**Project kick-off: automatic video measuring machine**

Toolmakers, moulders and electronics shops want to check small parts in batches by camera, without an operator steering each move. We will build them an automatic video measuring machine that stands on the floor. Plan for 150 a year.

**Measuring**
- Range 400 x 300 x 200 mm (X, Y, Z), starting at the table's surface. Parts 200 mm tall must pass under whatever moves above them.
- Workpieces up to 30 kg, spread over the table. Many are laid down loose, and some are round.
- Edges must be visible by light from above and in silhouette, anywhere in the range.
- Magnification 0.7x to 4.5x, changed by the program. Customers' auxiliary lenses have an M26 x 0.75 thread and weigh up to 0.5 kg.
- Error at most 2 + L/200 µm in X and Y, and 6 + L/200 µm in Z (L in mm), in a room at 20 ± 2 °C.
- At least 140 mm/s in X and Y, and 90 mm/s in Z.

**Installation**
- At most 950 mm wide, 1350 mm deep and 1800 mm high, over knobs and buttons, and at most 750 kg.
- Two people roll it into place. It then stands firm on an ordinary workshop floor, where other machines run nearby.
- Table surface 700 to 850 mm above the floor.
- Supply 220 V, 50 Hz, single phase, 10 A. The customer's PC connects by USB. PC, monitor and joystick stand apart.

**Safety**
- Hands will be near moving parts. Either gaps stay at 25 mm or more (ISO 13854), or the driving force stays within 150 N (IEC 61010-1).
- There is an emergency stop within the operator's reach. Nothing may sink onto the part when the mains fail.

Processes and suppliers are open.

## Design

**What the brief really asks**

Four microns over 400 mm (2 + 400/200) rules the structure; strength hardly matters. The load cases are a 30 kg part on the table, the weight of the optics hanging ahead of their guides, a room that drifts by 2 K either way, and an axis that overruns at full speed.

**Keeping a loose part still**

1. *The part stands and the camera moves.* A table moving in both directions, about 500 mm wide with 400 mm of travel, sweeps 900 of the 950 mm allowed. A table that moves only in Y, under a fixed bridge, does fit. But a round pin can roll on it, and a 30 kg part shifts its weight along the guides. So a bridge travels in Y, a carriage on it in X, and a slide in Z.

2. *The stage is glass on two bars.* The glass is 456 x 348 x 10 mm and leaves 440 x 332 mm clear. With 300 N spread over it, stress is 0.43 x 0.00205 MPa x 332² / 10² = 1 MPa. Six posts carry the bars, and eight pairs of pushing and pulling screws set the plate parallel to the travel. The bars sag by some hundredths of a millimetre under a heavy part, but the sag stays constant while the part is measured.

**Holding microns as the room warms**

3. *Base and beam are granite*, bought lapped with bonded inserts. The beam is 110 x 240 mm. The head and slide, about 200 N, bend it over the 545 mm between the columns by F L³ / 48 E I = 0.1 µm (E = 50 GPa). Stone and Z body still grow with warmth, so a temperature sensor is glued beside each scale; those of X and Z are wired through the chains in the limit switches' cables. A probe that comes in the box, but isn't in the model yet, plugs into the PC. It is laid on the part before a batch and taken off before the axes move. The PC corrects scales and part to 20 °C, for the material that the program names.

4. *Feet and tie under the bridge are steel.* The Y rails lie 610 mm apart. Aluminium would outgrow the stone by about 10 µm per kelvin over that span; steel does so by about 3 µm.

5. *The columns are sand-cast iron*, hollow, with walls of 7 to 8 mm and 26 mm ends. A casting gives the leaning, hollowed front in one piece. Only its ends need milling.

6. *The stone rests on three jacks with rubber pads*, so an uneven floor can't twist it. Two props stand 1 mm clear, and four hold-downs hang free in the cross beams. The welded tube stand below has four 250 kg castors, and levelling feet that lift it off them.

**Moving three axes with little force**

7. *Each axis has a ground ball screw, two profile rails with four blocks, and an open scale.* A belt would stretch within the position loop. X and Y use 16 x 5 screws, Z a 12 x 4.

| Axis | Motor | Thrust, 0.9 x 2π x torque / lead | Speed |
|---|---|---|---|
| Y | 400 W, 1.27 N m | 1430 N | 160 mm/s at 1920 rpm |
| X | 200 W, 0.64 N m | 720 N | 160 mm/s at 1920 rpm |
| Z | 100 W, 0.32 N m | 450 N | 100 mm/s at 1500 rpm |

8. *In work the amplifiers hold every axis to 150 N.* The ring light passes the columns at less than 25 mm and comes as near to tall parts, so the force has to meet the safety rule. The bridge with its load is about 160 kg by estimate. After friction and the drive's own inertia I expect 0.4 m/s², still to be tested.

9. *The motors' reserve is for stopping.* At 160 mm/s the bridge holds ½ x 160 x 0.16² = 2 J, and rotor, coupling and screw about 1.3 J by estimate. At 1430 N they stop in 3.3 / 1430 = 2.3 mm. The limit switch is 2 mm past the travel and the rubber buffer 8 mm.

10. *Guides are chosen for stiffness.* Y has size 20 rails; X and Z have size 15. About 200 N hanging up to 191 mm ahead of the beam loads the X rails, 184 mm apart, with some 210 N, against 11.4 kN for a block.

**A slide that can't sink**

11. *Z has a spring-applied brake and a counterbalance.* Slide and auxiliary lens weigh about 60 N, which turns the screw with 60 x 0.004 / 2π = 0.04 N m; the brake holds 0.32 N m. The brake alone would be safe, but the motor would then carry the weight all day and warm the head. A counterweight would add moving mass, so a spring pulls through a cam. Its pull grows from 72 to 145 N while its lever shrinks from 30 to 15 mm. On a pulley of 40 mm radius that lifts about 54 N at both ends of the travel.

**Seeing edges everywhere**

12. *The zoom lens is bought*, with the M26 x 0.75 nose. A small stepper turns its ring through 76:19 brass gears, 150 degrees at 60 degrees/s.

13. *The light under the glass follows the lens.* A fixed panel under 400 x 300 mm is simple, but its scattered light blurs silhouettes. An 18 mm collimated beam covers the field's diagonal of 8 / 0.7 = 11.4 mm and leaves 3 mm each side for lag. It rides on the tie, so Y comes free; a toothed belt moves it in X.

14. *The light from above has five LED rings in eight sectors*, each zone dimmed by itself.

**Sixteen cables that must flex**

15. Three cable chains bend to 55, 55 and 48 mm. No cable in them exceeds 6.5 mm, so none flexes tighter than 7.5 diameters. Thirteen of the sixteen cables rise beside the right column under a cover; the other three run to the tie.

16. Power supplies, amplifiers and controllers sit on one plate that slides out through the right door. The stop button cuts the amplifiers' torque, the contactor, the steppers and the brake's supply.

**Making 150 a year**

- Stand: sawn tube and laser-cut plate, welded and powder-coated.
- Sheet covers, trays and brackets: 1 to 2 mm steel, laser-cut and mostly bent. They need no tools of their own, and bends supply the stiffness.
- Drive housings, saddle, Z body, slide and stage: milled aluminium. Tie and feet: milled steel.
- Columns: sand-cast, with 1 degree of draft.
- Head cover: two thermoformed ABS halves with 3 degrees of draft. In sheet metal the bowed front with its rounded bevels would need welded seams, and the volume is small for injection moulds.
- Pulleys, jacks and posts: turned. Gears: turned and hobbed.
- Bought: granite, glass, rails, screws, servos, scales, temperature sensors, lens, camera, chains, bellows and electrics.

**Putting it together**

1. Weld and coat the stand; fit feet, castors and the electrical plate.
2. Lower the granite onto its jacks; fit Y rails, drive, scale and temperature sensor.
3. Fit feet and columns, the tie with the light follower, the stage, then the beam.
4. Fit X rails, drive and saddle, then the Z unit with its balance, and the optics. Each ball nut finds its own line before its flange is tightened.
5. Lay cables; fit doors, band with its buttons, bellows and covers. The bellows hang on hook-and-loop tape and peel off for service.
6. Level the stage, tune, and map the errors.

**Check against the brief**

| Target | Verdict |
|---|---|
| Range 400 x 300 x 200 mm | Met by the travels; at the bottom the lens stands 83 mm above the glass, so it must be ordered with that working distance |
| 200 mm part passes under | Met with the slide raised: 218 mm under the head, 216 mm under the screw heads below the beam |
| 30 kg, loose parts | Met for a spread load, with 1 MPa in the glass against about 7 MPa for annealed glass under lasting load; the part never moves |
| Light from above and silhouette anywhere | Met; the ring light travels with the lens, and at the ends of travel the beam stays 11 mm (X) and 7 mm (Y) inside the clear glass |
| 0.7x to 4.5x, M26 x 0.75, 0.5 kg | Magnification met, and auxiliary lenses that pass the 36 mm hole in the ring light's window; missed for wider ones, which need a larger hole there, sized once the buyer names the widest lens. Over 52 mm it would cover the innermost LEDs, 26 mm from the axis, and the light that is left must be checked |
| Error in X, Y and Z | To be tested after mapping. Without correction it would be missed: at 2 K off, a 400 mm scale grows with the stone by 0.4 x 7 x 2 = 5.6 µm, against 4 µm, and a steel part by 0.4 x 11.5 x 2 = 9.2 µm. The sensors beside the scales and the probe on the part correct both to 20 °C. If each reading is 0.2 K off, 0.4 x (7 + 11.5) x 0.2 = 1.5 µm of the 4 µm is used up, and in Z, where the scale sits on aluminium, 0.2 x (23 + 11.5) x 0.2 = 1.4 µm of 7 µm |
| 140 and 90 mm/s | Met by the motors' speed, 160 and 100 mm/s; within 150 N the bridge needs 0.14² / (2 x 0.4) = 25 mm to reach 140 mm/s, if tests confirm the 0.4 m/s² |
| 950 x 1350 x 1800 mm | Met, 840 x 1199 x 1602 mm over switch and stop button |
| 750 kg | Met, 650 kg |
| Rolls, then stands firm | Castors met by the trade's rule that three carry all, 650 / 3 = 217 kg against 250 kg; the push for two people and the isolation are to be tested, with larger wheels or softer pads if they fall short |
| Table 700 to 850 mm high | Met, 770 mm |
| 220 V, 10 A, USB | Met, 1000 W / (220 V x 0.6) = 7.6 A, with a power factor of 0.6 assumed |
| 25 mm gaps or 150 N | Missed as yet: at the ring light and over the part the gap is under 25 mm, and the 150 N limit that must serve there can fail with its amplifier; to be tested on each machine |
| Emergency stop; nothing sinks | Sinking met, 0.32 N m of brake against 0.04 N m. The stop button is in reach from the machine's front, 688 mm above the floor; the PC's desk must stand within reach of it too, or the joystick needs a second one. How far X and Y run on once their torque is cut has to be worked out |

**Trade-offs I accept**

- There is one Y scale, and the lens gets up to 330 mm from it sideways. One arc second of yaw there is 1.6 µm, nearly half of the 3.5 µm allowed over 300 mm. Blocks 480 mm apart and the error map must hold it; if mapping shows that they don't, a second Y scale is needed.
- The 150 N limit makes the bridge slow to gather speed.
- The ring light passes the columns at less than 25 mm. The brief allows this within 150 N, a limit that hands between lens and part need anyway. Until that limit is safe, the hazard stays open.

I don't accept that the 150 N limit is only an amplifier setting. Before release it must hold even when an amplifier fails or is set wrong, and the blow between lens and part at full speed has to be measured, as the limit doesn't take away the 3.3 J in the moving bridge and its drive. How to limit the force and still stop in time has to be worked out: a coupling that slips at 150 N would limit the braking too, and the bridge's 2 J alone would then take 2 / 150 = 13 mm, with the buffer 8 mm past the travel.

The model doesn't show these changes yet: it still has the 36 mm hole in the ring light's window, and lacks the probe for the part and a force limit that holds when an amplifier fails.

design.py (build123d, millimetres) builds the pieces and their assembly, and ends with product, the parts list, where each made piece names the folder of its shop programs. Its other words: bodies: what moves as one, the first standing still; joins: how the copies of a body hold; joints: a tree, each at 0 in the pose drawn; couples: gears, screws, belts and cables; springs: their two ends; cables: drawn only; order: each copy with the way it comes from, and how far; show: about six seconds of the product at work; slings: cloth or cord fast to two bodies; carries: the load of its use; yearly: how many are made in a year; spec: the ratings, loads, sizes and flows of such a product; drives: what moves each axis; tools: tool points with their payload; unit: two parts of one bought reducer or screw. Part 1 of 6:

FILE: design.py
"""Moving-bridge CNC video measuring machine, 400 x 300 x 200 mm."""

import math
from collections import defaultdict
from contextlib import contextmanager
from dataclasses import dataclass, replace

from build123d import *


RIGHT, LEFT, BACK, FRONT, UP, DOWN = (1, 0, 0), (-1, 0, 0), (0, 1, 0), (0, -1, 0), (0, 0, 1), (0, 0, -1)
SIDES = (-1, 1)
STANDING = (Align.CENTER, Align.CENTER, Align.MIN)
CUT, KEEP = Mode.SUBTRACT, Mode.INTERSECT

# Travels and the optical axis; every axis stands at mid travel
TRAVEL_X, TRAVEL_Y, TRAVEL_Z, ZOOM_TURN = 400, 300, 200, 150
LIMIT_MARGIN, OVERRUN = 2, 8  # from the end of the travel to the limit switch, and to the rubber buffer
AXIS_X, AXIS_Y = -48, -120
SHEET, HEAVY_SHEET, THIN_SHEET = 1.5, 2, 1

# Threads: pitch, clearance hole, counterbore, cap head, button head
PITCH = {2: 0.4, 3: 0.5, 4: 0.7, 5: 0.8, 6: 1, 8: 1.25, 10: 1.5, 16: 2, 20: 2.5}
CLEARANCE = {2: 2.4, 3: 3.4, 4: 4.5, 5: 5.5, 6: 6.6, 8: 9, 10: 11}
COUNTERBORE = {2: 4.4, 3: 6.5, 4: 7.5, 5: 9.5, 6: 11, 8: 14, 10: 17.5}
CAP_HEAD = {2: 3.8, 3: 5.5, 4: 7, 5: 8.5, 6: 10, 8: 13, 10: 16}
BUTTON_HEAD = {3: (5.7, 1.65), 4: (7.6, 2.2)}
DRILL_POINT = 140
CLINCH = {3: (4.2, 6.3, 1.5), 4: (5.4, 7.9, 2)}  # shank, body, height
CLINCH_HOLES = [shank for shank, _, _ in CLINCH.values()]
LEAD_IN, SLIP, PRESS, DOWEL_ROOM = 0.5, 0.05, 0.01, 0.3
SPACERS = {"Board spacer": (3, 6, 8), "Plate spacer": (4, 10, 10), "Belt idler spacer": (5, 8, 7), "Wire idler spacer": (5, 8, 5), "Pulley spacer": (8, 10.5, 3), "Rope post": (3, 6, 8),
           "Transit sleeve": (8, 16, 30), "Stop spacer": (4, 6, 18)}  # screw, outside, length

# Cabinet
CABINET_X, CABINET_FRONT, CABINET_REAR, CABINET_BOTTOM = 402, -538, 570, 100
RECESS_Y, RECESS_INNER, RECESS_OUTER = -510, 205, 237
DOOR_Y, DOOR_GAP = (-308, 372), 2
DOOR_DEPTH, DOOR_LOW_DEPTH, DOOR_HOOK, HOOK_LENGTH, HOOK_Z = 12.5, 8, 8.5, 500, 195
LOCK_Y, LOCK_Z, LOCK_D, LOCK_FLATS, LOCK_GRIP = (-243, 307), 497, 19, 16, 16.5
DOOR_PLAY, CAM_RAMP, DOOR_PAD = 1, (5, 1.2), (40, 20, 15)  # foam holds the door out against its cams
SWITCH_Y, SWITCH_Z, SWITCH_PLATE, SWITCH_BODY, SWITCH_HOLES = -420, 492, 64, 58, 48
PANEL_FLANGE = 26
FAN_X, FAN_Z, FAN_SIZE, FAN_DEPTH, FAN_HOLES, FAN_HOLE_D = -150, 278, 120, 25, 105, 4.3
INLET_X, INLET_Z, INLET_CUT, INLET_FLANGE = 240, 270, (27.5, 32), (31, 36, 3)  # IEC C14 inlet
INLET_TABS = {"live": (-7, 3), "neutral": (7, 3), "earth": (0, 7)}
PORT_X, PORT_Z, PORT_D = (60, 150), 270, 16  # GX16 sockets for camera and joystick
USB_X, USB_D = 105, 22  # USB type B socket for the PC

# Stand
LEG, RAIL, TOP_RAIL, CROSS_BEAM = (80, 80, 5), (50, 50, 4), (50, 50, 5), (100, 50, 5)  # width, height, wall
LEG_X = CABINET_X - SHEET - LEG[0] / 2
LEG_Y = (CABINET_FRONT + SHEET + LEG[0] / 2, CABINET_REAR - SHEET - LEG[0] / 2)
END_RAIL_Y = (RECESS_Y + SHEET + RAIL[0] / 2, CABINET_REAR - SHEET - RAIL[0] / 2)
STAND_MID_Y = sum(LEG_Y) / 2
SIDE_RAIL_LENGTH, END_RAIL_LENGTH, CROSS_LENGTH = LEG_Y[1] - LEG_Y[0] - LEG[0], 2 * LEG_X - LEG[0], 2 * LEG_X - RAIL[0]
CORNER_Z, CORNER_T, CORNER_REACH, CASTOR_INSET, CASTOR_HOLES = 118, 15, 135, 90, 60
STAND_BOTTOM, STAND_TOP = CORNER_Z + CORNER_T, 450
FLOOR_Z = STAND_BOTTOM + RAIL[1]
LOCK_BAR, LOCK_BAR_LENGTH, LOCK_BAR_NOTCH = (4, 50), 700, 4
LOCK_BAR_TOPS = (HOOK_Z + LOCK_BAR_NOTCH, 472)
LOCK_BAR_X = LEG_X + RAIL[0] / 2
CROSS_Y = (-270, 315)  # the Bessel points of the base
JACK_X, BOSS_D, BOSS_H = 250, 50, 30
JACK_M, JACK_FLATS, JACK_H, JACK_STEM, JACK_SPIGOT = 20, 30, 12, 42, (13.8, 8)
CUP_D, CUP_H, CUP_BORE, PAD_D, PAD_T, PAD_SEAT = 60, 14, (14, 6), 50, 6, 2
HOLD_X, HOLD_HOLE, HOLD_GAP, HOLD_SLEEVE, HOLD_WASHER = 150, 20, 4, (11, 16), (10.5, 30, 2.5)  # the hold-downs hang clear of the cross beams
FOOT_M, FOOT_D, CASTOR_D, CASTOR_H = 16, 70, 80, 108

# Band round the base
BAND_X, BAND_Y, BAND_BOTTOM, DECK = 412, 580, 578, 770
BAND_TOP_CHAMFER, BAND_LOW_CHAMFER, RIM, DECK_FRONT = 16, (32, 38), 16.5, -420
STOP_X, START_X, BUTTON_Z, BUTTON_HOLE = 350, 278, 688, 22.3  # IEC 60947 22 mm buttons

# Granite base and stage
BASE_X, BASE_Y, BASE_BOTTOM, BASE_TOP = 372, (-500, 542), 518, 638
SOCKET_D, PROP_SOCKET_D, SOCKET_DEPTH, LIFT_X, LIFT_Y = 62, 70, 12, 160, (-300, 380)  # for the jacks' cups, and for M16 lifting eyes
GROOVE = 90  # for the ball screws in base and beam
CABLE_NOTCH, CHAIN_REBATE, SWITCH_NOTCH = (296, 190, 262), (336, 602), (325, -365)
MOTOR_HOLE_Y, MOTOR_HOLE_D = 410, 36
STAGE_HALF, STAGE_Y, STAGE_T, BAR_STRIP = 265, (-414, 130), 15, 15
LEVEL_GAP, LEVEL_SCREW, LEVEL_OFFSET, FIXTURE_M, FIXTURE_PITCH, FIXTURE_Y = 1, (6, 12), 14, 6, 100, (-350, 100)
BAR_W, BAR_BOTTOM, BAR_END, DECK_FLANGE = 36, 714, 559, 20
BAR_LINE = STAGE_HALF - (BAR_W + BAR_STRIP) / 2
POST_D, POST_Y = 24, (-345, 280, 510)
GLASS, GLASS_LEDGE = (456, 348, 10), 8
GLASS_CLIP, GLASS_PAD, GLASS_SQUEEZE, CLIP_DEPTH, CLIP_SPREAD = (16, 14, 4), (20, 6, 6), 0.9, 6.5, 150  # width, length, thickness

# Bridge
COLUMN_X = {-1: (-385, -320), 1: (225, 357)}
COLUMN_FRONT, COLUMN_REAR, COLUMN_TOP_REAR = -125, 275, 218
COLUMN_WAIST = (-63, 840, 400)  # the front is slightly hollow, so that the ring light clears it even with X on its buffer
COLUMN_WALL, COLUMN_END, COLUMN_DRAFT = 7, 26, 1
CORE_TOP, CORE_BOTTOM = (36, 84), (10, 130)  # where the core leaves the column
Y_RAIL_X, Y_RAIL_MID, Y_BLOCK_SPREAD, Y_SCREW_X, Y_SCALE_X, Y_LIMIT_X = (-348, 262), 80, 240, 12, 82, -68
FOOT_BOTTOM, FOOT_T, FOOT_HALF, FOOT_OUTER = 668, 24, 272, {-1: -385, 1: 351}  # with its lap, the right foot comes out of a flat 150 wide
FOOT_TOP = FOOT_BOTTOM + FOOT_T
TIE_Y, TIE_LAP = (-75, 15), (-299, 205)
TIE_MID = sum(TIE_Y) / 2
Y_NUT_Y, Y_HEAD_Y = -50, -55  # their screws lie ahead of the follower's rail
TRACK_EDGE = BAND_X - RIM - 4.5
TRACK_X = {-1: (-TRACK_EDGE, AXIS_X - STAGE_HALF - 2), 1: (AXIS_X + STAGE_HALF + 2, TRACK_EDGE)}
TRACK_Z, TRACK_END, TRACK_STEM = (750, 768), 208.5, 28
Y_LOCK, X_LOCK_Y, LOCKS_PARKED = (322, -182), 30, ((342, -178), (342, -150))  # the transit locks
COVER_FRONT, COVER_TOP, COVER_CHAMFER = 15, 1291.5, (26, 28.5)
BEAM_X, BEAM_Y, BEAM_Z = (-392, COLUMN_X[1][1]), (71, 181), (990, 1230)
BEAM_MID = sum(BEAM_Z) / 2
GROOVE_END, BEAM_BORE, BEAM_WASHER = -325, 26, (10.5, 25, 4)  # DIN 7349 washers spread the bolts' load on the stone
GROOVE_NECK = (76, 228)  # width and half length: the beam's groove narrows beside the limit switches' inserts
X_RAIL_SPREAD, X_BLOCK_SPREAD, X_SENSOR_SPREAD = 92, 42, 60
COVER_REAR = [(218, COVER_TOP), (270, 1085), (226, 1034), (226, BEAM_Z[0] + 1)]
SIDE_COVER_W, SIDE_COVER_FOOT = 35, 62
SIDE_COVER_REAR = [(222, COVER_TOP), (274, 1085), (230, 1032), (278, DECK + 1)]
COVER_NOSE = [(COVER_FRONT, COVER_TOP - COVER_CHAMFER[1]), (COVER_FRONT + COVER_CHAMFER[0], COVER_TOP)]
BELLOWS_Y, BELLOWS_Z = (18, 34), (992, 1260)

# Cables that flex, and their chains; each bends to 7.5 diameters or more
MOTOR_D, SIGNAL_D, LIGHT_D, THIN_D, WIRE_LEAD_D = 6.5, 6, 5.5, 4.5, 4  # servo power; encoders, camera and steppers; ring light; read heads and brake; limits and earth
CHAIN_LINK, CHAIN_PLATE, CHAIN_BRACKET, LAYER = 20, 1.5, 18, 4
CABLE_DROP, CABLE_JOG, RISER_X, NOTCH_PITCH = (318, 226), 8, (376, 386), 7  # in the base's notch; round the column's corner; middle and edge of the way up; in the saddle's notch
Y_CHAIN, X_CHAIN, Z_CHAIN = (374, 425, 678.5), (-138, 211.5, 1124.5), (AXIS_X + 88, -73.5, 1410)  # middle of the loop

# Light follower under the glass
FOLLOWER_RAIL_Y, FOLLOWER_Z, FOLLOWER_T, FOLLOWER_HALF = -20, 708, 5, 18
BELT_Y, BELT_Z, BELT_HALF, BELT_W, BELT_T, PULLEY_D, PULLEY_TEETH = 27, 691, 229, 6, 1.38, 12.22, 20  # GT2
BELT_WALL_Y, BELT_BRACKET_W, NEMA17, NEMA17_HOLES = 41, 42, 42.3, 31
BELT_SQUEEZE = 0.2
FOLLOWER_FRONT, FOLLOWER_OVERRUN = -160, 4
STOP_SLEEVE, (_, STOP_CORE, STOP_HEIGHT) = (10, 16), SPACERS["Stop spacer"]  # outside and length of the rubber
TRAY_X, TRAY_FRONT, TRAY_Z = (-255, 215), -156, 690
LEAD_D, LEAD_Y, LEAD_LOOP = 3, (-82, -142), 145  # the lamp's lead: its fixed and its moving run, and how far the loop lies from the clips
FOOT_CLIP_X, FOOT_CLIP_Y = 284, {LEAD_D: (22, FRONT), THIN_D: (30, BACK), SIGNAL_D: (64, BACK)}  # by cable: where it crosses the right Y rail, and the side of its clip's screw
LAMP_D, LAMP_H, COLLIMATOR_D, COLLIMATOR_SEAT, BOARD_T = 34, 36, 20, 7, 1.6

# Head; from here to the counterbalance x counts from the optical axis
HEAD_BOTTOM, HEAD_TOP, HEAD_FRONT, HEAD_REAR = 988, 1602, -232, 105
HEAD_FACE, HEAD_UPPER, HEAD_LOWER, HEAD_BEVEL = 84, 110, 128, 1.6  # half widths; the bevels run back 1.6 for 1 across
HEAD_BOW_Z, HEAD_BROW, HEAD_CROWN_Y, HEAD_SHOULDER = 1190, (-164, 1562), -122, (25, 34)
HEAD_STEP_Z, HEAD_STEP_RISE, HEAD_STEP_SLOPE = 1370, 30, 0.47  # the slanting step, at the rear edge
HEAD_NOTCH = [(8, HEAD_BOTTOM - 1), (8, 1262), (38, 1296), (HEAD_REAR + 1, 1296)]
HEAD_EDGE = 7
HEAD_WALL, HEAD_SEAM, HEAD_TAPE = 3, 0.15, (50, 1.5)  # a laminated tape backs the seam, which is filled and sanded before painting
HEAD_DRAFT = 3  # front and top fall away from the seam, so that each half leaves its tool
SADDLE_HALF, SADDLE_Y, SADDLE_Z, SADDLE_NOTCH = 94, (10, 43), (996, 1260), (66, 88, 1235)
X_HEAD_X, SADDLE_EAR = 146, (164, 20, 8)  # the X read head hangs beside the head, behind the bellows; end, height and thickness of its ear
ZBODY_EAR = (22, 8)  # height and thickness, for the Z chain
ZBODY_Y, ZBODY_Z, ZBODY_HALF, ZBODY_WING, ZBODY_CHANNEL = (-18, 10), (990, 1475), 65, (110, 1229), 32
Z_RAIL_SPREAD, Z_RAIL_MID, Z_BLOCK_SPREAD, Z_SHOULDER = 52, 1240, 50, 1400
Z_SCALE, Z_LIMIT = (72, 1102), (96, 1110)
SLIDE_Y, SLIDE_Z, SLIDE_HALF, SLIDE_NECK, SLIDE_WING_Z = (-58, -46), (975, 1325), 72, 40, (1058, 1128)
SKIRT_HALF, SKIRT_FACE, SKIRT_FRONT, SKIRT_Z = 100, 80, -205, (965, 1140)
SKIRT_CORNER = (35, 66)  # leaves a finger's 25 mm to the columns (ISO 13854)
RING_D, RING_H, RING_Z = 152, 30, 938
RING_WALL, RING_ROOF, RING_HUB, RING_WINDOW_T, RING_BOARD_D, RING_BOARD_BORE = 3, 5, (46, 14), 3, 144, 40
RING_SCREW_R, RING_PLUG_R, RING_POST_H, RING_RECESS = 66, 66, 20, 4
LIGHT_RINGS, LIGHT_SECTORS = (26, 33.5, 41, 48.5, 56), 8  # radii of the rings of LEDs
ARM_Z = 1234

# Optics
LENS_Z, NOSE_D, LENS_D, ZOOM_RING_D, ZOOM_RING_Z, TUBE_D = 953, 32, 40, 44, (1060, 1103), 30
FILTER_THREAD = (26, 0.75, 4)  # M26 x 0.75 in the nose takes the auxiliary lenses
LENS_STEPS, C_MOUNT, CAMERA = (985, 1150, 1235), 25.4, (44, 58)  # C-mount, 1 inch x 32
CLAMP_Z, CLAMP_H, CLAMP_HALF, CLAMP_GAP = (1010, 1132), 20, 34, 1
MODULE, GEAR_TEETH, PINION_TEETH, BACKLASH, GEAR_Z, GEAR_FACE = 0.8, 76, 19, 0.06, 1084, 6
GEAR_HUB, PINION_HUB = (56, 10), (12, 5)
ZOOM_MOTOR_X, ZOOM_MOTOR_Z, NEMA8, NEMA8_HOLES = MODULE * (GEAR_TEETH + PINION_TEETH) / 2, 1075, 20, 16
ZOOM_FLAG_R, ZOOM_FLAG_ANGLE = 56, 90 + ZOOM_TURN / 2
JUNCTION, JUNCTION_BOX = (48, 1240), (24, 38, 18)

# Counterbalance of the Z slide
WIRE_X, WIRE_D, BALANCE_T = -82, 1.2, 10  # stainless rope 7 x 19, which runs over nothing under 25 diameters
ANCHOR_R, ANCHOR_D, ROPE_STOP = 31.5, 8.5, 4  # the window in the pulley, and the sleeve on the rope's end
BALANCE_AT, BALANCE_R, BALANCE_W, IDLER_R, IDLER_W, IDLER_GROOVE = (10, 1510), 40, 12, 15, 7, 4
IDLER_AT = (sum(SLIDE_Y) / 2 + IDLER_R, 1562)
SHEAVE_RIM, SHEAVE_LIP, SHEAVE_SEAT = 1.5, 14, 16 - PRESS  # the seat takes 688 and 625 bearings
CAM_R, CAM_W, CAM_FLANGE = (30, 15), 8, (66, 2)  # longest and shortest lever
CAM_SWEEP, CAM_POST_R = math.degrees(TRAVEL_Z / BALANCE_R), 29
CAM_LEVER = math.sqrt(2 / (CAM_R[0] ** -2 + CAM_R[1] ** -2))  # at mid travel
SPRING_X, SPRING_POST_Z, SPRING_POST_D = -92, 1050, 12
SPRING_Y, SPRING_POST_REACH = BALANCE_AT[0] - round(CAM_LEVER), -SPRING_X - ZBODY_HALF  # plumb under the cam's edge at mid travel
SPRING_D, SPRING_WIRE, SPRING_COILS, SPRING_FREE, SPRING_FITTED = 23, 2.5, 64, 204, 363
HOOK_R, HOOK_GROOVE, EYE_HOLE, EYE_RIM, EYE_LENGTH = (SPRING_D - SPRING_WIRE) / 2, 1, 6, 3, 24

# Electrical plate
PLATE_X, PLATE_Y, PLATE_RISE, PLATE_WALL = 310, (-223, 268), 10, 372
PLATE_TOP = FLOOR_Z + 2 * HEAVY_SHEET + PLATE_RISE
CARRIER_X, CARRIER_Y, CARRIER_W, SUPPLY_STEP, SUPPLY_PITCH = (-290, 56), -140, 100, 17, 9.5
AISLE, MAINS_D = PLATE_X + 17, 7
CLIP_BAND, CLIP_W, CLIP_REACH = 1.2, 10, 8  # P-clips
STUD, STUD_FLANGE = (4, 12), (5.5, 1)  # ISO 13918 PT
EARTH_BAR, EARTH_BAR_AT, EARTH_BAR_PITCH = (64, 9), (120, 880), 7  # on the right column, under the side cover
AMPLIFIER, AMPLIFIER_X, AMPLIFIER_Z = (44, 130, 144), {"Z": 120, "X": 185, "Y": 250}, 286
AMPLIFIER_PLUGS = {"control": 56, "stop": 28, "encoder": 0, "motor": -28, "mains": -56}
DIN_AT, DIN_LENGTH, DIN_RAIL = (-115, 50), 330, (35, 27, 7.5)  # EN 60715 top-hat rail
MODULES = {  # size, place on the rail
    "Circuit breaker": ((36, 84, 72), -125), "Contactor": ((45, 78, 86), -75), "Safety relay": ((22.5, 99, 112), -30), "Brake relay": ((16, 80, 66), 0), "Terminal row": ((104, 48, 42), 80),
}
LIGHT_BOARD, LIGHT_BOARD_AT, LIGHT_BOARD_RISE = (130, 90), (150, 205), 8
LIGHT_PLUGS, LIGHT_PLUG_Y = {"supply": -46, "control": -24, "ring": 12, "lamp": 46}, -37


@dataclass(frozen=True)
class Guide:
    """A size of profile rail with its block; the rail lies on z = 0 along x."""
    name: str
    width: float
    height: float
    pitch: float
    screw: int
    screw_length: float
    sink: float
    top: float
    gap: float
    block: tuple  # length, steel length, width
    holes: tuple  # along, across, thread, depth
    grams: tuple  # a metre of rail, a block


GUIDE_20 = Guide("20, standard, class H, 17.8 kN", 20, 17.5, 60, 5, 20, 8.5, 30, 4.6, (77.5, 50.5, 44), (36, 32, 5, 6), (2210, 300))
GUIDE_15 = Guide("15, standard, class H, 11.4 kN", 15, 15, 60, 4, 20, 5.3, 28, 4.3, (61.4, 39.4, 34), (26, 26, 4, 5), (1450, 180))
GUIDE_MINI = Guide("miniature 15, standard, 4.61 kN", 15, 10, 40, 3, 12, 4.5, 16, 4, (42, 26.7, 32), (20, 25, 3, 4), (1060, 59))
Y_RAIL_LENGTH, X_RAIL_LENGTH, Z_RAIL_LENGTH, FOLLOWER_RAIL_LENGTH = 900, 580, 400, 460


@dataclass(frozen=True)
class Drive:
    """A size of ball screw drive. The screw runs along x from its shoulder at 0, the motor lies at -x, and the load at +z."""
    d: int
    lead: int
    fixed: tuple  # bore, outside, width of the angular-contact bearings
    floating: tuple
    stub: int  # the screw's end in the coupling
    nut: tuple  # body, length, flange, across its flats, bolt circle, screw
    height: float  # of the axis over the seat
    crest: float  # of the housings over the axis
    width: float
    bolt: int
    length: float  # of the housing
    motor: tuple  # flange, pilot, bolt circle, screw, shaft, shaft length
    coupling: tuple  # diameter, length
    buffer: float


DRIVE_16 = Drive(16, 5, (12, 28, 8), (10, 26, 8), 10, (28, 50, 48, 40, 38, 5), 32, 21, 80, 6, 84, (60, 50, 70, 5, 14, 30), (32, 36), 28)
DRIVE_12 = Drive(12, 4, (10, 26, 8), (8, 22, 7), 8, (24, 40, 40, 30, 32, 4), 22, 19, 60, 5, 75, (40, 30, 46, 4, 8, 25), (22, 30), 24)
JOURNAL, STUB, SPACER, NUT_FLANGE, NUT_FLOAT = 30, 15, 3, 10, 0.4
CAP_T, BUFFER_T, SUPPORT_LIP, SUPPORT_T, MOTOR_WALL, LOAD_HEIGHT, CAP_NIP = 6, 12, 6, 18, 10, 24, 0.2
MOTOR_FLANGE, MOTOR_LENGTH, ROTOR = 7, {"Y": 104, "X": 76, "Z": 108}, {"Y": (32, 42), "X": (32, 22), "Z": (20, 28)}
ENCODER_LENGTH, BRAKE_LENGTH, PLUG = 24, 32, (16, 11, 12)
SCALE_W, SCALE_GAP, READ_HEAD, FLAG = 12, 1, (36, 14, 24), (24, 16, 22)
THERMO, THERMO_ASIDE = (12, 8, 3), 13  # temperature sensor, and how far those of X and Z lie from their scale's middle, clear of the read head


@dataclass(frozen=True)
class Chain:
    """A size of cable chain. Both runs leave the loop along x: the fixed one below, the moving one above."""
    inside: tuple  # height, width
    outside: tuple
    radius: float
    fixed: float  # length of each run at mid travel
    moving: float

    @property
    def outer(self):
        return self.radius + self.outside[0] / 2

    @property
    def inner(self):
        return self.radius - self.outside[0] / 2


CHAIN_50, CHAIN_38, CHAIN_25 = Chain((18, 50), (23, 61), 55, 150, 120), Chain((18, 38), (23, 49), 55, 170, 135), Chain((10, 25), (15, 32), 48, 110, 80)


# ---------------------------------------------------------------- features

def frame(origin, z, x=None):
    return Plane(origin=origin, x_dir=x, z_dir=z).location


def block(x0, x1, y0, y1, z0, z1, mode=Mode.ADD):
    with Locations(((x0 + x1) / 2, (y0 + y1) / 2, (z0 + z1) / 2)):
        Box(abs(x1 - x0), abs(y1 - y0), abs(z1 - z0), mode=mode)


def rod(points, way, d, length, mode=Mode.ADD):
    with Locations(*[frame(point, way) for point in points]):
        Cylinder(d / 2, length, align=STANDING, mode=mode)


def drill(points, way, d, depth):
    rod(points, way, d, depth, CUT)


def bore(point, way, d, depth):
    """A seat with a lead-in at its mouth."""
    drill([point], way, d, depth)
    with Locations(frame(point, way)):
        Cone(d / 2 + LEAD_IN, d / 2, LEAD_IN, align=STANDING, mode=CUT)


def blind(points, way, d, depth):
    """A drilled hole that ends in the drill's point."""
    drill(points, way, d, depth)
    with Locations(*[frame(Vector(point) + Vector(way) * depth, way) for point in points]):
        Cone(d / 2, 0, d / 2 / math.tan(math.radians(DRILL_POINT / 2)), align=STANDING, mode=CUT)


def tapped(points, way, d, depth):
    blind(points, way, d - PITCH[d], depth + 2 * PITCH[d])
    drill(points, way, d, depth)


def outline(corners, axis="z", at=0):
    """A face square to that axis, through corners (u, v) or (u, v, radius)."""
    points = [Vector(*{"x": (at, u, v), "y": (u, at, v), "z": (u, v, at)}[axis]) for u, v, *_ in corners]
    ends, edges = [], []
    for k, point in enumerate(points):
        before, after = (points[k - 1] - point).normalized(), (points[(k + 1) % len(points)] - point).normalized()
        radius, half = (*corners[k], 0)[2], math.radians(before.get_angle(after)) / 2
        ends.append((point + before * radius / math.tan(half), point + after * radius / math.tan(half)))
        if radius:
            edges.append(Edge.make_three_point_arc(ends[-1][0], point + (before + after).normalized() * radius * (1 / math.sin(half) - 1), ends[-1][1]))
    edges += [Edge.make_line(ends[k - 1][1], ends[k][0]) for k in range(len(ends)) if (ends[k - 1][1] - ends[k][0]).length > 1e-6]
    return Face(Wire(edges))


def prism(axis, start, end, corners, mode=Mode.ADD):
    extrude(outline(corners, axis, start), end - start, dir={"x": RIGHT, "y": BACK, "z": UP}[axis], mode=mode)


def turned(corners, axis=Axis.Z, mode=Mode.ADD):
    """A half section (radius, height) revolved about z, or (x, radius) about x."""
    revolve(outline(corners, "y"), axis, mode=mode)


def oblong(u0, u1, v0, v1, radius=0):
    return [(u0, v0, radius), (u1, v0, radius), (u1, v1, radius), (u0, v1, radius)]


def both_sides(half):
    """An outline from its right half."""
    return [*half, *[(-u, *rest) for u, *rest in half[::-1]]]


def beside(line, distance):
    """The parallel to a line of corners, that far to its left."""
    ways = [(Vector(*b[:2]) - Vector(*a[:2])).normalized() for a, b in zip(line, line[1:])]
    normals = [Vector(-way.Y, way.X) for way in (ways[0], *ways, ways[-1])]
    return [tuple(Vector(*p[:2]) + (m + n) * distance / (1 + m.dot(n)))[:2] for p, m, n in zip(line, normals, normals[1:])]


def folded(line, t=SHEET):
    """The section of a sheet that lies to the left of a line, bent at each corner to an inside radius of one thickness."""
    turns = [0, *[math.copysign(1, (b[0] - a[0]) * (c[1] - b[1]) - (b[1] - a[1]) * (c[0] - b[0])) for a, b, c in zip(line, line[1:], line[2:])], 0]
    near = [(*p, abs(turn) * t * (1.5 + turn / 2)) for p, turn in zip(line, turns)]
    far = [(*p, abs(turn) * t * (1.5 - turn / 2)) for p, turn in zip(beside(line, t), turns)]
    return near + far[::-1]


def flipped(corners, side):
    return [(side * u, *rest) for u, *rest in corners]


def polar(radius, angle):
    return radius * math.cos(math.radians(angle)), radius * math.sin(math.radians(angle))


def thread(male, d, start, end, pitch=None):
    return {"male": male, "d": d, "pitch": pitch or PITCH[d], "from": list(start), "to": list(end)}


@dataclass(frozen=True)
class Screws:
    """Screws of one size: their heads bear at seats, and they pass grip before they enter the tapped piece."""
    d: int
    length: float
    grip: float
    way: tuple
    seats: list
    head: str = "Cap"

    def at(self, *frames):
        way = Plane(frames[0] * frame((0, 0, 0), self.way)).z_dir
        return replace(self, way=tuple(round(v, 6) for v in way), seats=[tuple((place * Pos(seat)).position) for place in frames for seat in self.seats])

    def along(self, distance):
        return [Vector(seat) + Vector(self.way) * distance for seat in self.seats]

    @property
    def depth(self):
        return math.ceil(self.length - self.grip + 1.5 * PITCH[self.d])

    def clear(self, sunk=0):
        drill(self.seats, self.way, CLEARANCE[self.d], self.grip)
        if sunk:
            drill(self.along(-sunk), self.way, COUNTERBORE[self.d], sunk)

    def tap(self, through=0):
        if through:
            drill(self.along(self.grip), self.way, self.d, through)
        else:
            tapped(self.along(self.grip), self.way, self.d, self.depth)

    def clinch(self, t=SHEET):
        drill(self.along(self.grip), self.way, CLINCH[self.d][0], t)

    def threads(self, depth=None):
        return [thread(False, self.d, a, b) for a, b in zip(self.along(self.grip), self.along(self.grip + (depth or self.depth)))]


def panel_screws(way, seats, grip=SHEET):
    return Screws(4, 8, grip, way, seats, "Button")


# ---------------------------------------------------------------- where the units lie

HERE, HEAD = Location(), Pos(AXIS_X, 0, 0)
OPTICS = HEAD * Pos(0, AXIS_Y, 0)
CORNERS = [Location((x * LEG_X, LEG_Y[y], 0), (0, 0, turn)) for x, y, turn in ((1, 1, 0), (-1, 1, 90), (-1, 0, 180), (1, 0, 270))]
DOOR_MID = sum(DOOR_Y) / 2
DOORS = [Location((side * CABINET_X, DOOR_MID, 0), (0, 0, 90 - 90 * side)) for side in SIDES]
JACKS = [(-JACK_X, CROSS_Y[0]), (JACK_X, CROSS_Y[0]), (0, CROSS_Y[1])]
PROPS = [(side * JACK_X, CROSS_Y[1]) for side in SIDES]


def thread_length(drive, travel):
    return CAP_T + 2 * (BUFFER_T + OVERRUN) + travel + drive.nut[1] + SUPPORT_LIP


def nut_start(travel):
    return CAP_T + BUFFER_T + OVERRUN + travel / 2


def bracket_length(drive):
    return drive.nut[1] - NUT_FLANGE - 2


def bracket_middle(drive, travel):
    return nut_start(travel) + NUT_FLANGE + bracket_length(drive) / 2


AXES = {"Y": ("frame", "bridge", BACK), "X": ("bridge", "carriage", RIGHT), "Z": ("carriage", "slide", UP)}  # what stands, what moves, and which way
DRIVES = {  # size, travel, place
    "Y": (DRIVE_16, TRAVEL_Y, frame((Y_SCREW_X, Y_NUT_Y + bracket_middle(DRIVE_16, TRAVEL_Y), FOOT_BOTTOM - LOAD_HEIGHT), UP, FRONT)),
    "X": (DRIVE_16, TRAVEL_X, frame((AXIS_X + bracket_middle(DRIVE_16, TRAVEL_X), SADDLE_Y[1] + LOAD_HEIGHT, BEAM_MID), FRONT, LEFT)),
    "Z": (DRIVE_12, TRAVEL_Z, frame((AXIS_X, SLIDE_Y[1] + LOAD_HEIGHT, Z_SHOULDER), FRONT, DOWN)),
}
Y_RAILS = [frame((x, Y_RAIL_MID, BASE_TOP), UP, BACK) for x in Y_RAIL_X]
X_RAILS = [frame((AXIS_X, BEAM_Y[0], BEAM_MID + side * X_RAIL_SPREAD), FRONT, RIGHT) for side in SIDES]
Z_RAILS = [frame((AXIS_X + side * Z_RAIL_SPREAD, ZBODY_Y[0], Z_RAIL_MID), FRONT, UP) for side in SIDES]
FOLLOWER_RAIL = frame((AXIS_X, FOLLOWER_RAIL_Y, FOOT_TOP), UP, RIGHT)
Y_BLOCKS, X_BLOCKS, Z_BLOCKS = ([rail * Pos(side * spread, 0, 0) for rail in rails for side in SIDES]
                                for rails, spread in ((Y_RAILS, Y_BLOCK_SPREAD), (X_RAILS, X_BLOCK_SPREAD), (Z_RAILS, Z_BLOCK_SPREAD)))
SENSING = {  # middle of the scale, middle between the limit switches, room between fixed and moving face
    "Y": (frame((Y_SCALE_X, Y_HEAD_Y, BASE_TOP), UP, BACK), frame((Y_LIMIT_X, TIE_MID, BASE_TOP), UP, BACK), GUIDE_20.top),
    "X": (frame((AXIS_X + X_HEAD_X, BEAM_Y[0], BEAM_MID + X_SENSOR_SPREAD), FRONT, RIGHT), frame((AXIS_X, BEAM_Y[0], BEAM_MID - X_SENSOR_SPREAD), FRONT, RIGHT), GUIDE_15.top),
    "Z": (HEAD * frame((Z_SCALE[0], ZBODY_Y[0], Z_SCALE[1]), FRONT, UP), HEAD * frame((Z_LIMIT[0], ZBODY_Y[0], Z_LIMIT[1]), FRONT, UP), GUIDE_15.top),
}
LIMITS = {axis: [SENSING[axis][1] * Pos(side * ((DRIVES[axis][1] + FLAG[0]) / 2 + LIMIT_MARGIN), 0, 0) for side in SIDES] for axis in DRIVES}
READ_HEADS = {axis: scale_at * Pos(0, 0, room) for axis, (scale_at, _, room) in SENSING.items()}
THERMOMETERS = {
    "Y": frame((Y_SCREW_X + GROOVE / 2, Y_HEAD_Y, BASE_TOP - THERMO[1]), LEFT, BACK),  # on the wall of the screw's groove, clear of the nut's bracket
    "X": SENSING["X"][0] * Pos(LIMITS["X"][1].position.X - SENSING["X"][0].position.X, -THERMO_ASIDE, 0),  # in line with the right limit switch, which feeds it
    "Z": SENSING["Z"][0] * Pos(0, -THERMO_ASIDE, 0),
}
FLAGS = {axis: limits * Pos(0, 0, room) for axis, (_, limits, room) in SENSING.items()}
ZOOM_HOME = HEAD * frame((0, SLIDE_Y[0], GEAR_Z + GEAR_FACE + GEAR_HUB[1] + THIN_SHEET / 2), FRONT, RIGHT)
CHAINS = {"Y": (CHAIN_50, frame(Y_CHAIN, UP, FRONT)), "X": (CHAIN_38, frame(X_CHAIN, UP, RIGHT)), "Z": (CHAIN_25, frame(Z_CHAIN, FRONT, DOWN))}
TRACK_ENDS = {side: [Location((sum(TRACK_X[side]) / 2, Y_RAIL_MID + end * TRACK_END, FOOT_TOP), (0, 0, 90 - 90 * end)) for end in SIDES] for side in SIDES}
BELT_ENDS = [Pos(AXIS_X + side * BELT_HALF, 0, 0) for side in SIDES]
CLAMPS = [OPTICS * Pos(0, 0, z) for z in CLAMP_Z]
MAIN_SWITCH = frame((CABINET_X, SWITCH_Y, SWITCH_Z), RIGHT, BACK)
BUTTONS = {name: frame((x, -BAND_Y, BUTTON_Z), FRONT, RIGHT) for name, x in (("Stop", STOP_X), ("Start", START_X))}
STEPPER = BELT_ENDS[1] * frame((0, BELT_WALL_Y, BELT_Z), FRONT, RIGHT)
FAN = frame((FAN_X, CABINET_REAR - SHEET, FAN_Z), FRONT, RIGHT)
INLET = frame((INLET_X, CABINET_REAR, INLET_Z), BACK, LEFT)
AMPLIFIERS = {axis: Pos(x, PLATE_Y[0] + HEAVY_SHEET, AMPLIFIER_Z) for axis, x in AMPLIFIER_X.items()}
UNITS = {  # on the electrical plate: length, width, height, and where
    "Mains filter": ((85, 54, 40), (-220, 190)), "Motion controller": ((200, 110, 34), (180, 60)), "Stepper driver": ((110, 70, 30), (-30, 200)),
}
SUPPLIES = {  # size, the four M3 holes in the base, and where
    "24 V supply": ((159, 97, 30), (117, 77), Pos(-195, CARRIER_Y, PLATE_TOP + HEAVY_SHEET)), "12 V supply": ((99, 82, 30), (74, 62), Pos(-10, CARRIER_Y, PLATE_TOP + HEAVY_SHEET)),
}
EARTH_STUDS = {  # on the hidden side of each sheet that lies round the mains or a servo's cable: its body and its place; the lug points along y
    "Rear panel-1": ("frame", frame((200, CABINET_REAR - SHEET, 330), FRONT, LEFT)), "Front band-1": ("frame", frame((225, SHEET - BAND_Y, BUTTON_Z), BACK, RIGHT)),
    **{f"Door-{k}": ("frame", frame((side * (CABINET_X - SHEET), 300, 330), (-side, 0, 0), (0, side, 0))) for k, side in enumerate(SIDES, 1)},
    "Y chain tray-1": ("frame", frame((388, 340, Y_CHAIN[2] - CHAIN_50.outer - HEAVY_SHEET), DOWN, RIGHT)), "Rear deck-1": ("frame", frame((0, 470, DECK - SHEET), DOWN, RIGHT)),
    "Side cover-1": ("bridge", frame((BEAM_X[1] + SIDE_COVER_W, 100, 940), LEFT, BACK)), "X chain tray-1": ("bridge", frame((310, 205, X_CHAIN[2] - CHAIN_38.outer - HEAVY_SHEET), DOWN, BACK)),
    "Beam cover-1": ("bridge", frame((240, COVER_REAR[-1][0] - SHEET, 1006), FRONT, DOWN)), "End cap-1": ("bridge", frame((BEAM_X[0], 192, 1040), RIGHT, FRONT)),
    "X chain arm-1": ("carriage", HEAD * frame((30, 120, ARM_Z), UP, RIGHT)), "Head back-1": ("carriage", HEAD * frame((72, HEAD_REAR - HEAVY_SHEET, 1350), FRONT, LEFT)),
}
EARTH_BAR_PLACE = frame((COLUMN_X[1][1], *EARTH_BAR_AT), RIGHT, BACK)
MAINS_CLIPS = [Location((AISLE, y, FLOOR_Z + HEAVY_SHEET), (0, 0, 180)) for y in (-340, 90, 380)]
LEAD_CLIPS = {"bridge": Location((AXIS_X, LEAD_Y[0], TRAY_Z), (0, 0, -90)), "follower": frame((AXIS_X, LEAD_Y[1], FOLLOWER_Z), DOWN, FRONT)}
FOOT_CLIPS = {d: frame((FOOT_CLIP_X, y, FOOT_BOTTOM), DOWN, way) for d, (y, way) in FOOT_CLIP_Y.items()}  # they hold the cables to the tie clear of rail and stone
TO_HEAD = HEAD.inverse()


# ---------------------------------------------------------------- screws; those of shared pieces in that piece's coordinates

def rail_screws(guide, length):
    count = int((length - 14) // guide.pitch) + 1
    return Screws(guide.screw, guide.screw_length, guide.height - guide.sink, DOWN, [((k - (count - 1) / 2) * guide.pitch, 0, guide.height - guide.sink) for k in range(count)])


def block_screws(guide, length, grip):
    along, across, d, _ = guide.holes
    return Screws(d, length, grip, DOWN, [(i * along / 2, j * across / 2, guide.top + grip) for i in SIDES for j in SIDES])


def housing_screws(drive):
    grip = 15
    return Screws(drive.bolt, 25 if drive.bolt == 6 else 22, grip, DOWN, [(x, side * (drive.width / 2 - drive.bolt - 2), grip - drive.height) for x in (-30, MOTOR_WALL + 12 - drive.length) for side in SIDES])


def support_screws(drive):
    housing = housing_screws(drive)
    return replace(housing, seats=[(SUPPORT_T / 2 - SUPPORT_LIP, y, z) for _, y, z in housing.seats[:2]])


def cap_screws(drive):
    return Screws(3, 10, 2.8 + CAP_NIP, LEFT, [(2.8, i * (drive.fixed[1] / 2 + 3), j * (drive.crest - 8)) for i in SIDES for j in SIDES])


def motor_screws(drive):
    d = drive.motor[3]
    return Screws(d, 16, MOTOR_FLANGE, RIGHT, [(-MOTOR_FLANGE - drive.length, *polar(drive.motor[2] / 2, angle)) for angle in range(45, 360, 90)])


def nut_screws(drive):
    return Screws(drive.nut[5], 20, NUT_FLANGE, RIGHT, [(-NUT_FLANGE - bracket_length(drive) / 2, *polar(drive.nut[4] / 2, angle)) for angle in range(45, 360, 90)])


def bracket_screws(drive):
    d = drive.nut[5]
    grip = 10 if d == 5 else 7.5
    return Screws(d, 20 if d == 5 else 16, grip, DOWN, [(i * (bracket_length(drive) / 2 - 7), j * (drive.nut[0] / 2 + 10), LOAD_HEIGHT + grip) for i in SIDES for j in SIDES])


def coupling_screws(drive):
    d, length = drive.coupling
    return Screws(3 if d > 25 else 2, 12 if d > 25 else 8, 4, DOWN, [(side * (length / 2 - 4.5), d / 2 - (5 if d > 25 else 3.8), 3.5) for side in SIDES])


def support_place(axis):
    drive, travel, place = DRIVES[axis]
    return place * Pos(thread_length(drive, travel), 0, 0)


def bracket_place(axis):
    drive, travel, place = DRIVES[axis]
    return place * Pos(bracket_middle(drive, travel), 0, 0)


def seat_screws(axis):
    """All that is screwed to the fixed face of a linear axis, but for its rails."""
    drive, _, place = DRIVES[axis]
    return [housing_screws(drive).at(place), support_screws(drive).at(support_place(axis)), LIMIT_SCREWS.at(*LIMITS[axis])]


def unit_screws(size):
    return Screws(4, 8, 2, DOWN, [(side * (size[0] / 2 + 6), 0, 2) for side in SIDES])


def supply_screws(name):
    along, across = SUPPLIES[name][1]
    return Screws(3, 4, HEAVY_SHEET, UP, [(i * along / 2, j * across / 2, -HEAVY_SHEET) for i in SIDES for j in SIDES], "Button")


def chain_screws(axis):
    """Those of the fixed end, and those of the moving end."""
    chain, place = CHAINS[axis]
    return [Screws(3, 8, CHAIN_PLATE, DOWN, [(run - CHAIN_BRACKET / 2, side * chain.inside[1] / 4, floor + CHAIN_PLATE) for side in SIDES], "Button").at(place)
            for run, floor in ((chain.fixed, -chain.outer), (chain.moving, chain.inner))]


def clip_screw(d):
    """Of the P-clip for a cable of that diameter."""
    return panel_screws(DOWN, [(d / 2 + CLIP_REACH, 0, 2 * CLIP_BAND)], 2 * CLIP_BAND)


LIMIT_SCREWS = Screws(3, 8, 3, DOWN, [(0, side * 9.5, 3) for side in SIDES])
READ_HEAD_SCREWS = Screws(3, 10, 4.5, DOWN, [(side * 12, 0, 4.5) for side in SIDES])
FLAG_SCREWS = Screws(3, 6, THIN_SHEET, UP, [(side * 7, 10, -THIN_SHEET) for side in SIDES])
FIXED_END, MOVING_END = ({axis: chain_screws(axis)[k] for axis in CHAINS} for k in (0, 1))
CASTOR_SCREWS = Screws(8, 16, 4, UP, [(i * CASTOR_HOLES / 2, j * CASTOR_HOLES / 2, -4) for i in SIDES for j in SIDES])
CASTOR = Pos(-CASTOR_INSET, -CASTOR_INSET, CORNER_Z)
SWITCH_SCREWS = Screws(4, 12, 4 + SHEET, DOWN, [(i * SWITCH_HOLES / 2, j * SWITCH_HOLES / 2, 4) for i in SIDES for j in SIDES], "Button")
FAN_SCREWS = Screws(4, 35, SHEET + FAN_DEPTH, UP, [(i * FAN_HOLES / 2, j * FAN_HOLES / 2, -SHEET) for i in SIDES for j in SIDES], "Button")
PLATE_SCREWS = Screws(4, 20, HEAVY_SHEET + PLATE_RISE, DOWN, [(side * (PLATE_X - 20), y, PLATE_TOP) for side in SIDES for y in (-50, PLATE_Y[1] - 18)] + [(side * (PLATE_X - 12), -190, PLATE_TOP) for side in SIDES])
AMPLIFIER_SCREWS = Screws(4, 8, 3, FRONT, [(0, 3, side * (AMPLIFIER[2] / 2 + 5)) for side in SIDES])
DIN_SCREWS = panel_screws(DOWN, [(DIN_AT[0] + side * (DIN_LENGTH / 2 - 10), DIN_AT[1], PLATE_TOP + 1) for side in SIDES], 1)
LUG_T, LOCK_WASHER = 1, (4.1, 7.6, 0.9)
EARTH_SCREW = Screws(4, 8, LUG_T + LOCK_WASHER[2], DOWN, [(-60, 110, PLATE_TOP + LUG_T + LOCK_WASHER[2])])
EARTH_BAR_SCREWS = Screws(4, 16, EARTH_BAR[1], DOWN, [(side * (EARTH_BAR[0] / 2 - 5), 0, EARTH_BAR[1]) for side in SIDES])
LIGHT_BOARD_SCREWS = Screws(3, 16, BOARD_T + LIGHT_BOARD_RISE, DOWN, [(i * (LIGHT_BOARD[0] / 2 - 5), j * (LIGHT_BOARD[1] / 2 - 5), BOARD_T) for i in SIDES for j in SIDES])
LIGHT_BOARD_PLACE = Pos(*LIGHT_BOARD_AT, PLATE_TOP + LIGHT_BOARD_RISE)
CARRIER_SCREWS = Screws(4, 8, HEAVY_SHEET, DOWN, [(x, CARRIER_Y + side * 28, PLATE_TOP + HEAVY_SHEET) for x in (CARRIER_X[0] + 8, CARRIER_X[1] - 8) for side in SIDES])
PLATE_NUTS = [AMPLIFIER_SCREWS.at(*AMPLIFIERS.values()), DIN_SCREWS, EARTH_SCREW, CARRIER_SCREWS, LIGHT_BOARD_SCREWS.at(LIGHT_BOARD_PLACE),
              *[unit_screws(size).at(Pos(*at, PLATE_TOP)) for size, at in UNITS.values()]]
BAND_SCREWS = {side: panel_screws(DOWN, [(side * (CABINET_X - 15), y, BAND_BOTTOM + SHEET) for y in (-400, -340, 520, 545)]) for side in SIDES}
REAR_BAND_SCREWS = panel_screws(DOWN, [(AXIS_X + k * 180, CABINET_REAR - 14, BAND_BOTTOM + SHEET) for k in (-1, 0, 1)])
HOLD_Z = STAND_TOP - CROSS_BEAM[1] - HOLD_GAP
HOLD_BOLTS = Screws(10, 140, BASE_BOTTOM - HOLD_Z + HOLD_WASHER[2], UP, [(side * HOLD_X, y, HOLD_Z - HOLD_WASHER[2]) for y in CROSS_Y for side in SIDES])
LIFTING_EYES = Screws(16, 27, 0, DOWN, [(side * LIFT_X, y, BASE_TOP) for y in LIFT_Y for side in SIDES])
POST_BOLTS = {side: Screws(8, 100, 88, DOWN, [(AXIS_X + side * BAR_LINE, y, BASE_TOP + 88) for y in POST_Y]) for side in SIDES}
STAGE_SCREWS = {side: Screws(5, 20, STAGE_T + LEVEL_GAP - 5.5, DOWN, [(AXIS_X + side * BAR_LINE, y, DECK - 5.5) for y in (-390, -225, -60, 105)]) for side in SIDES}
LEVEL_PLACES = [(x, y + LEVEL_OFFSET, DECK - STAGE_T - LEVEL_GAP) for screws in STAGE_SCREWS.values() for x, y, _ in screws.seats]  # a set screw pushes beside each screw that pulls
FIXTURE_HOLES = [(AXIS_X + k * FIXTURE_PITCH, y, DECK) for y in FIXTURE_Y for k in range(-2, 3)]
REAR_DECK_SCREWS = {side: panel_screws(DOWN, [(AXIS_X + side * BAR_LINE, y, DECK) for y in (155, 345, 535)]) for side in SIDES}
CLIP_PLACES, PAD_PLACES = (  # on the glass's edge, y outward: the pads push it against two clips behind and one on the left
    [*[Location((AXIS_X + i * CLIP_SPREAD, AXIS_Y + side * GLASS[1] / 2, DECK - CLIP_DEPTH), (0, 0, 90 - 90 * side)) for i in SIDES],
     Location((AXIS_X - side * GLASS[0] / 2, AXIS_Y, DECK - CLIP_DEPTH), (0, 0, 90 * side))] for side in (1, -1))
CLIP_SCREW = panel_screws(DOWN, [(0, GLASS_CLIP[1] / 2, GLASS_CLIP[2])], GLASS_CLIP[2])
Y_BLOCK_SCREWS = {side: block_screws(GUIDE_20, 16, 11).at(*blocks) for side, blocks in zip(SIDES, (Y_BLOCKS[:2], Y_BLOCKS[2:]))}
X_BLOCK_SCREWS, Z_BLOCK_SCREWS = block_screws(GUIDE_15, 16, 12).at(*X_BLOCKS), block_screws(GUIDE_15, 12, 7.5).at(*Z_BLOCKS)
FOLLOWER_SCREWS = block_screws(GUIDE_MINI, 8, FOLLOWER_T).at(FOLLOWER_RAIL)
COLUMN_BOLTS = {side: Screws(10, 30, 13, UP, [(x, y, FOOT_TOP - 13) for x in (x0 + 18, x1 - 18) for y in (-95, 240)]) for side, (x0, x1) in COLUMN_X.items()}
COLUMN_DOWEL, COLUMN_DOWELS = (8, 24, 12), {side: [(sum(x) / 2, y, FOOT_TOP) for y in (-55, 200)] for side, x in COLUMN_X.items()}  # diameter, length, what stands out
BEAM_BOLTS = {side: Screws(10, 80, 63, DOWN, [(*at, BEAM_Z[0] + 63) for at in places]) for side, places in ((-1, ((-356, 103), (-356, 149))), (1, ((255, 145), (322, 145))))}
BEAM_DOWELS = {side: (x, sum(BEAM_Y) / 2, BEAM_Z[0]) for side, x in ((-1, -335), (1, 288))}
TIE_LINE, TIE_DOWEL = {-1: -309.5, 1: 215}, (6, FOOT_T)
TIE_SCREWS = {side: Screws(6, 16, 5.5, DOWN, [(x, TIE_MID + k * 34, FOOT_TOP - 6.5) for k in (-1, 0, 1)]) for side, x in TIE_LINE.items()}
TIE_DOWELS = {side: (x, TIE_MID + 17, FOOT_BOTTOM) for side, x in TIE_LINE.items()}
TRACK_SCREWS = panel_screws(DOWN, [(k * (TRACK_STEM - 9), 31.5, SHEET) for k in SIDES])
# To move the machine, one transit bolt clamps its sleeve between right foot and base; the other's sleeve stands in a hole of the beam's lip, under the saddle. Both are drawn parked on the foot.
SLEEVE_D, SLEEVE_LENGTH = SPACERS["Transit sleeve"][1:]
Y_LOCK_BOLT = Screws(8, 70, FOOT_TOP - BASE_TOP, DOWN, [(*Y_LOCK, FOOT_TOP)])
X_LOCK_BOLT = Screws(8, 45, SLEEVE_LENGTH, UP, [(0, X_LOCK_Y, SADDLE_Z[0] - SLEEVE_LENGTH)])
PARKED_THREAD = 26  # of the 28 that an M8 cap screw has
PARKED_BOLTS = [Screws(bolt.d, bolt.length, max(SLEEVE_LENGTH, bolt.length - PARKED_THREAD), DOWN, [(*at, FOOT_TOP + SLEEVE_LENGTH)]) for bolt, at in zip((X_LOCK_BOLT, Y_LOCK_BOLT), LOCKS_PARKED)]
FILLER_SCREWS = panel_screws(LEFT, [(COLUMN_X[1][1] + SHEET, y, DECK - 18) for y in (-90, 30)])
Y_ARM_SCREWS = panel_screws(LEFT, [(COLUMN_X[1][1] + HEAVY_SHEET, y, FOOT_TOP + 9) for y in (218, 262)], HEAVY_SHEET)
Y_TRAY_SCREWS = panel_screws(LEFT, [(CHAIN_REBATE[0] + HEAVY_SHEET, y, BASE_TOP - 14) for y in (290, 395, 500)], HEAVY_SHEET)
X_TRAY_SCREWS = panel_screws(FRONT, [(x, BEAM_Y[1] + HEAVY_SHEET, 1040) for x in (-250, -70, 110, 290)], HEAVY_SHEET)
LIP_SCREWS = panel_screws(UP, [(AXIS_X + k * 230, 95, BEAM_Z[0] - SHEET) for k in (-1, 0, 1)])
END_CAP_SCREWS = panel_screws(RIGHT, [(BEAM_X[0] - SHEET, 140, z) for z in (1020, BEAM_MID, 1200)])
TOP_POSTS = Screws(4, 8, 0, DOWN, [(x, y, BEAM_Z[1]) for x in (-315, 292) for y in (95, 160)])
SIDE_POSTS = Screws(4, 8, 0, LEFT, [(BEAM_X[1], 140, z) for z in (1200, 1020, 820)])
BELT_BRACKET_SCREWS = Screws(4, 10, HEAVY_SHEET, UP, [(side * 12, TIE_Y[1] - 12, FOOT_BOTTOM - HEAVY_SHEET) for side in SIDES])
STEPPER_SCREWS = Screws(3, 6, HEAVY_SHEET, BACK, [(i * NEMA17_HOLES / 2, BELT_WALL_Y - HEAVY_SHEET, BELT_Z + j * NEMA17_HOLES / 2) for i in SIDES for j in SIDES])
BELT_IDLER_SCREW = Screws(5, 25, BELT_WALL_Y - BELT_Y + 5, BACK, [(0, BELT_Y - 5, BELT_Z)])
BELT_TOP = BELT_Z + PULLEY_D / 2 + BELT_T / 2  # the back of the upper run
JAW_SCREWS = Screws(3, 20, FOLLOWER_Z + FOLLOWER_T - BELT_TOP, DOWN, [(side * 5.5, BELT_Y - 7, FOLLOWER_Z + FOLLOWER_T) for side in SIDES])
FOLLOWER_STOPS = Screws(4, 25, STOP_HEIGHT, DOWN, [(AXIS_X + side * (TRAVEL_X / 2 + FOLLOWER_OVERRUN + FOLLOWER_HALF + STOP_SLEEVE[0] / 2), -56, FOOT_TOP + STOP_HEIGHT) for side in SIDES], "Button")

LAMP_SCREWS = Screws(2, 12, FOLLOWER_T + BOARD_T, UP, [(*polar(13.5, angle), -FOLLOWER_T - BOARD_T) for angle in (30, 150, 270)])
LAMP = OPTICS * Pos(0, 0, FOLLOWER_Z + FOLLOWER_T + BOARD_T)
LAMP_WIRE_HOLE = (100, -66)
TRAY_SCREWS = panel_screws(BACK, [(AXIS_X + x, TIE_Y[0] - SHEET, FOOT_BOTTOM + 9) for x in (-225, -40, 185)])
ZBODY_SCREWS = Screws(5, 16, 4.5, BACK, [(side * 22, ZBODY_Y[1] - 4.5, BEAM_MID + z) for side in SIDES for z in (-92, -50, 50, 92)])
ZBODY_DOWEL, ZBODY_DOWELS = (6, 16, 6), [(0, ZBODY_Y[1], BEAM_MID + side * 104) for side in SIDES]
ARM_SCREWS = Screws(4, 10, HEAVY_SHEET, FRONT, [(x, SADDLE_Y[1] + HEAVY_SHEET, 1250) for x in (24, 52)])
Z_ARM_SCREWS = Screws(4, 10, HEAVY_SHEET, DOWN, [(x, sum(SLIDE_Y) / 2, SLIDE_Z[1] + HEAVY_SHEET) for x in (50, 64)])
BACK_PLATE_SCREWS = Screws(4, 10, HEAVY_SHEET, FRONT, [(side * 38, ZBODY_Y[1] + HEAVY_SHEET, 1314) for side in SIDES])
CLAMP_SEAT_SCREWS = Screws(5, 16, 6.5, FRONT, [(side * 20, SLIDE_Y[0] + 6.5 - AXIS_Y, 0) for side in SIDES])
CLAMP_SCREWS = Screws(4, 20, 12, BACK, [(side * 27, CLAMP_GAP / 2 - 12, 0) for side in SIDES])
ZOOM_BRACKET_SCREWS = Screws(3, 8, HEAVY_SHEET, BACK, [(ZOOM_MOTOR_X + side * 6, SLIDE_Y[0] - HEAVY_SHEET, ZOOM_MOTOR_Z + 22) for side in SIDES])
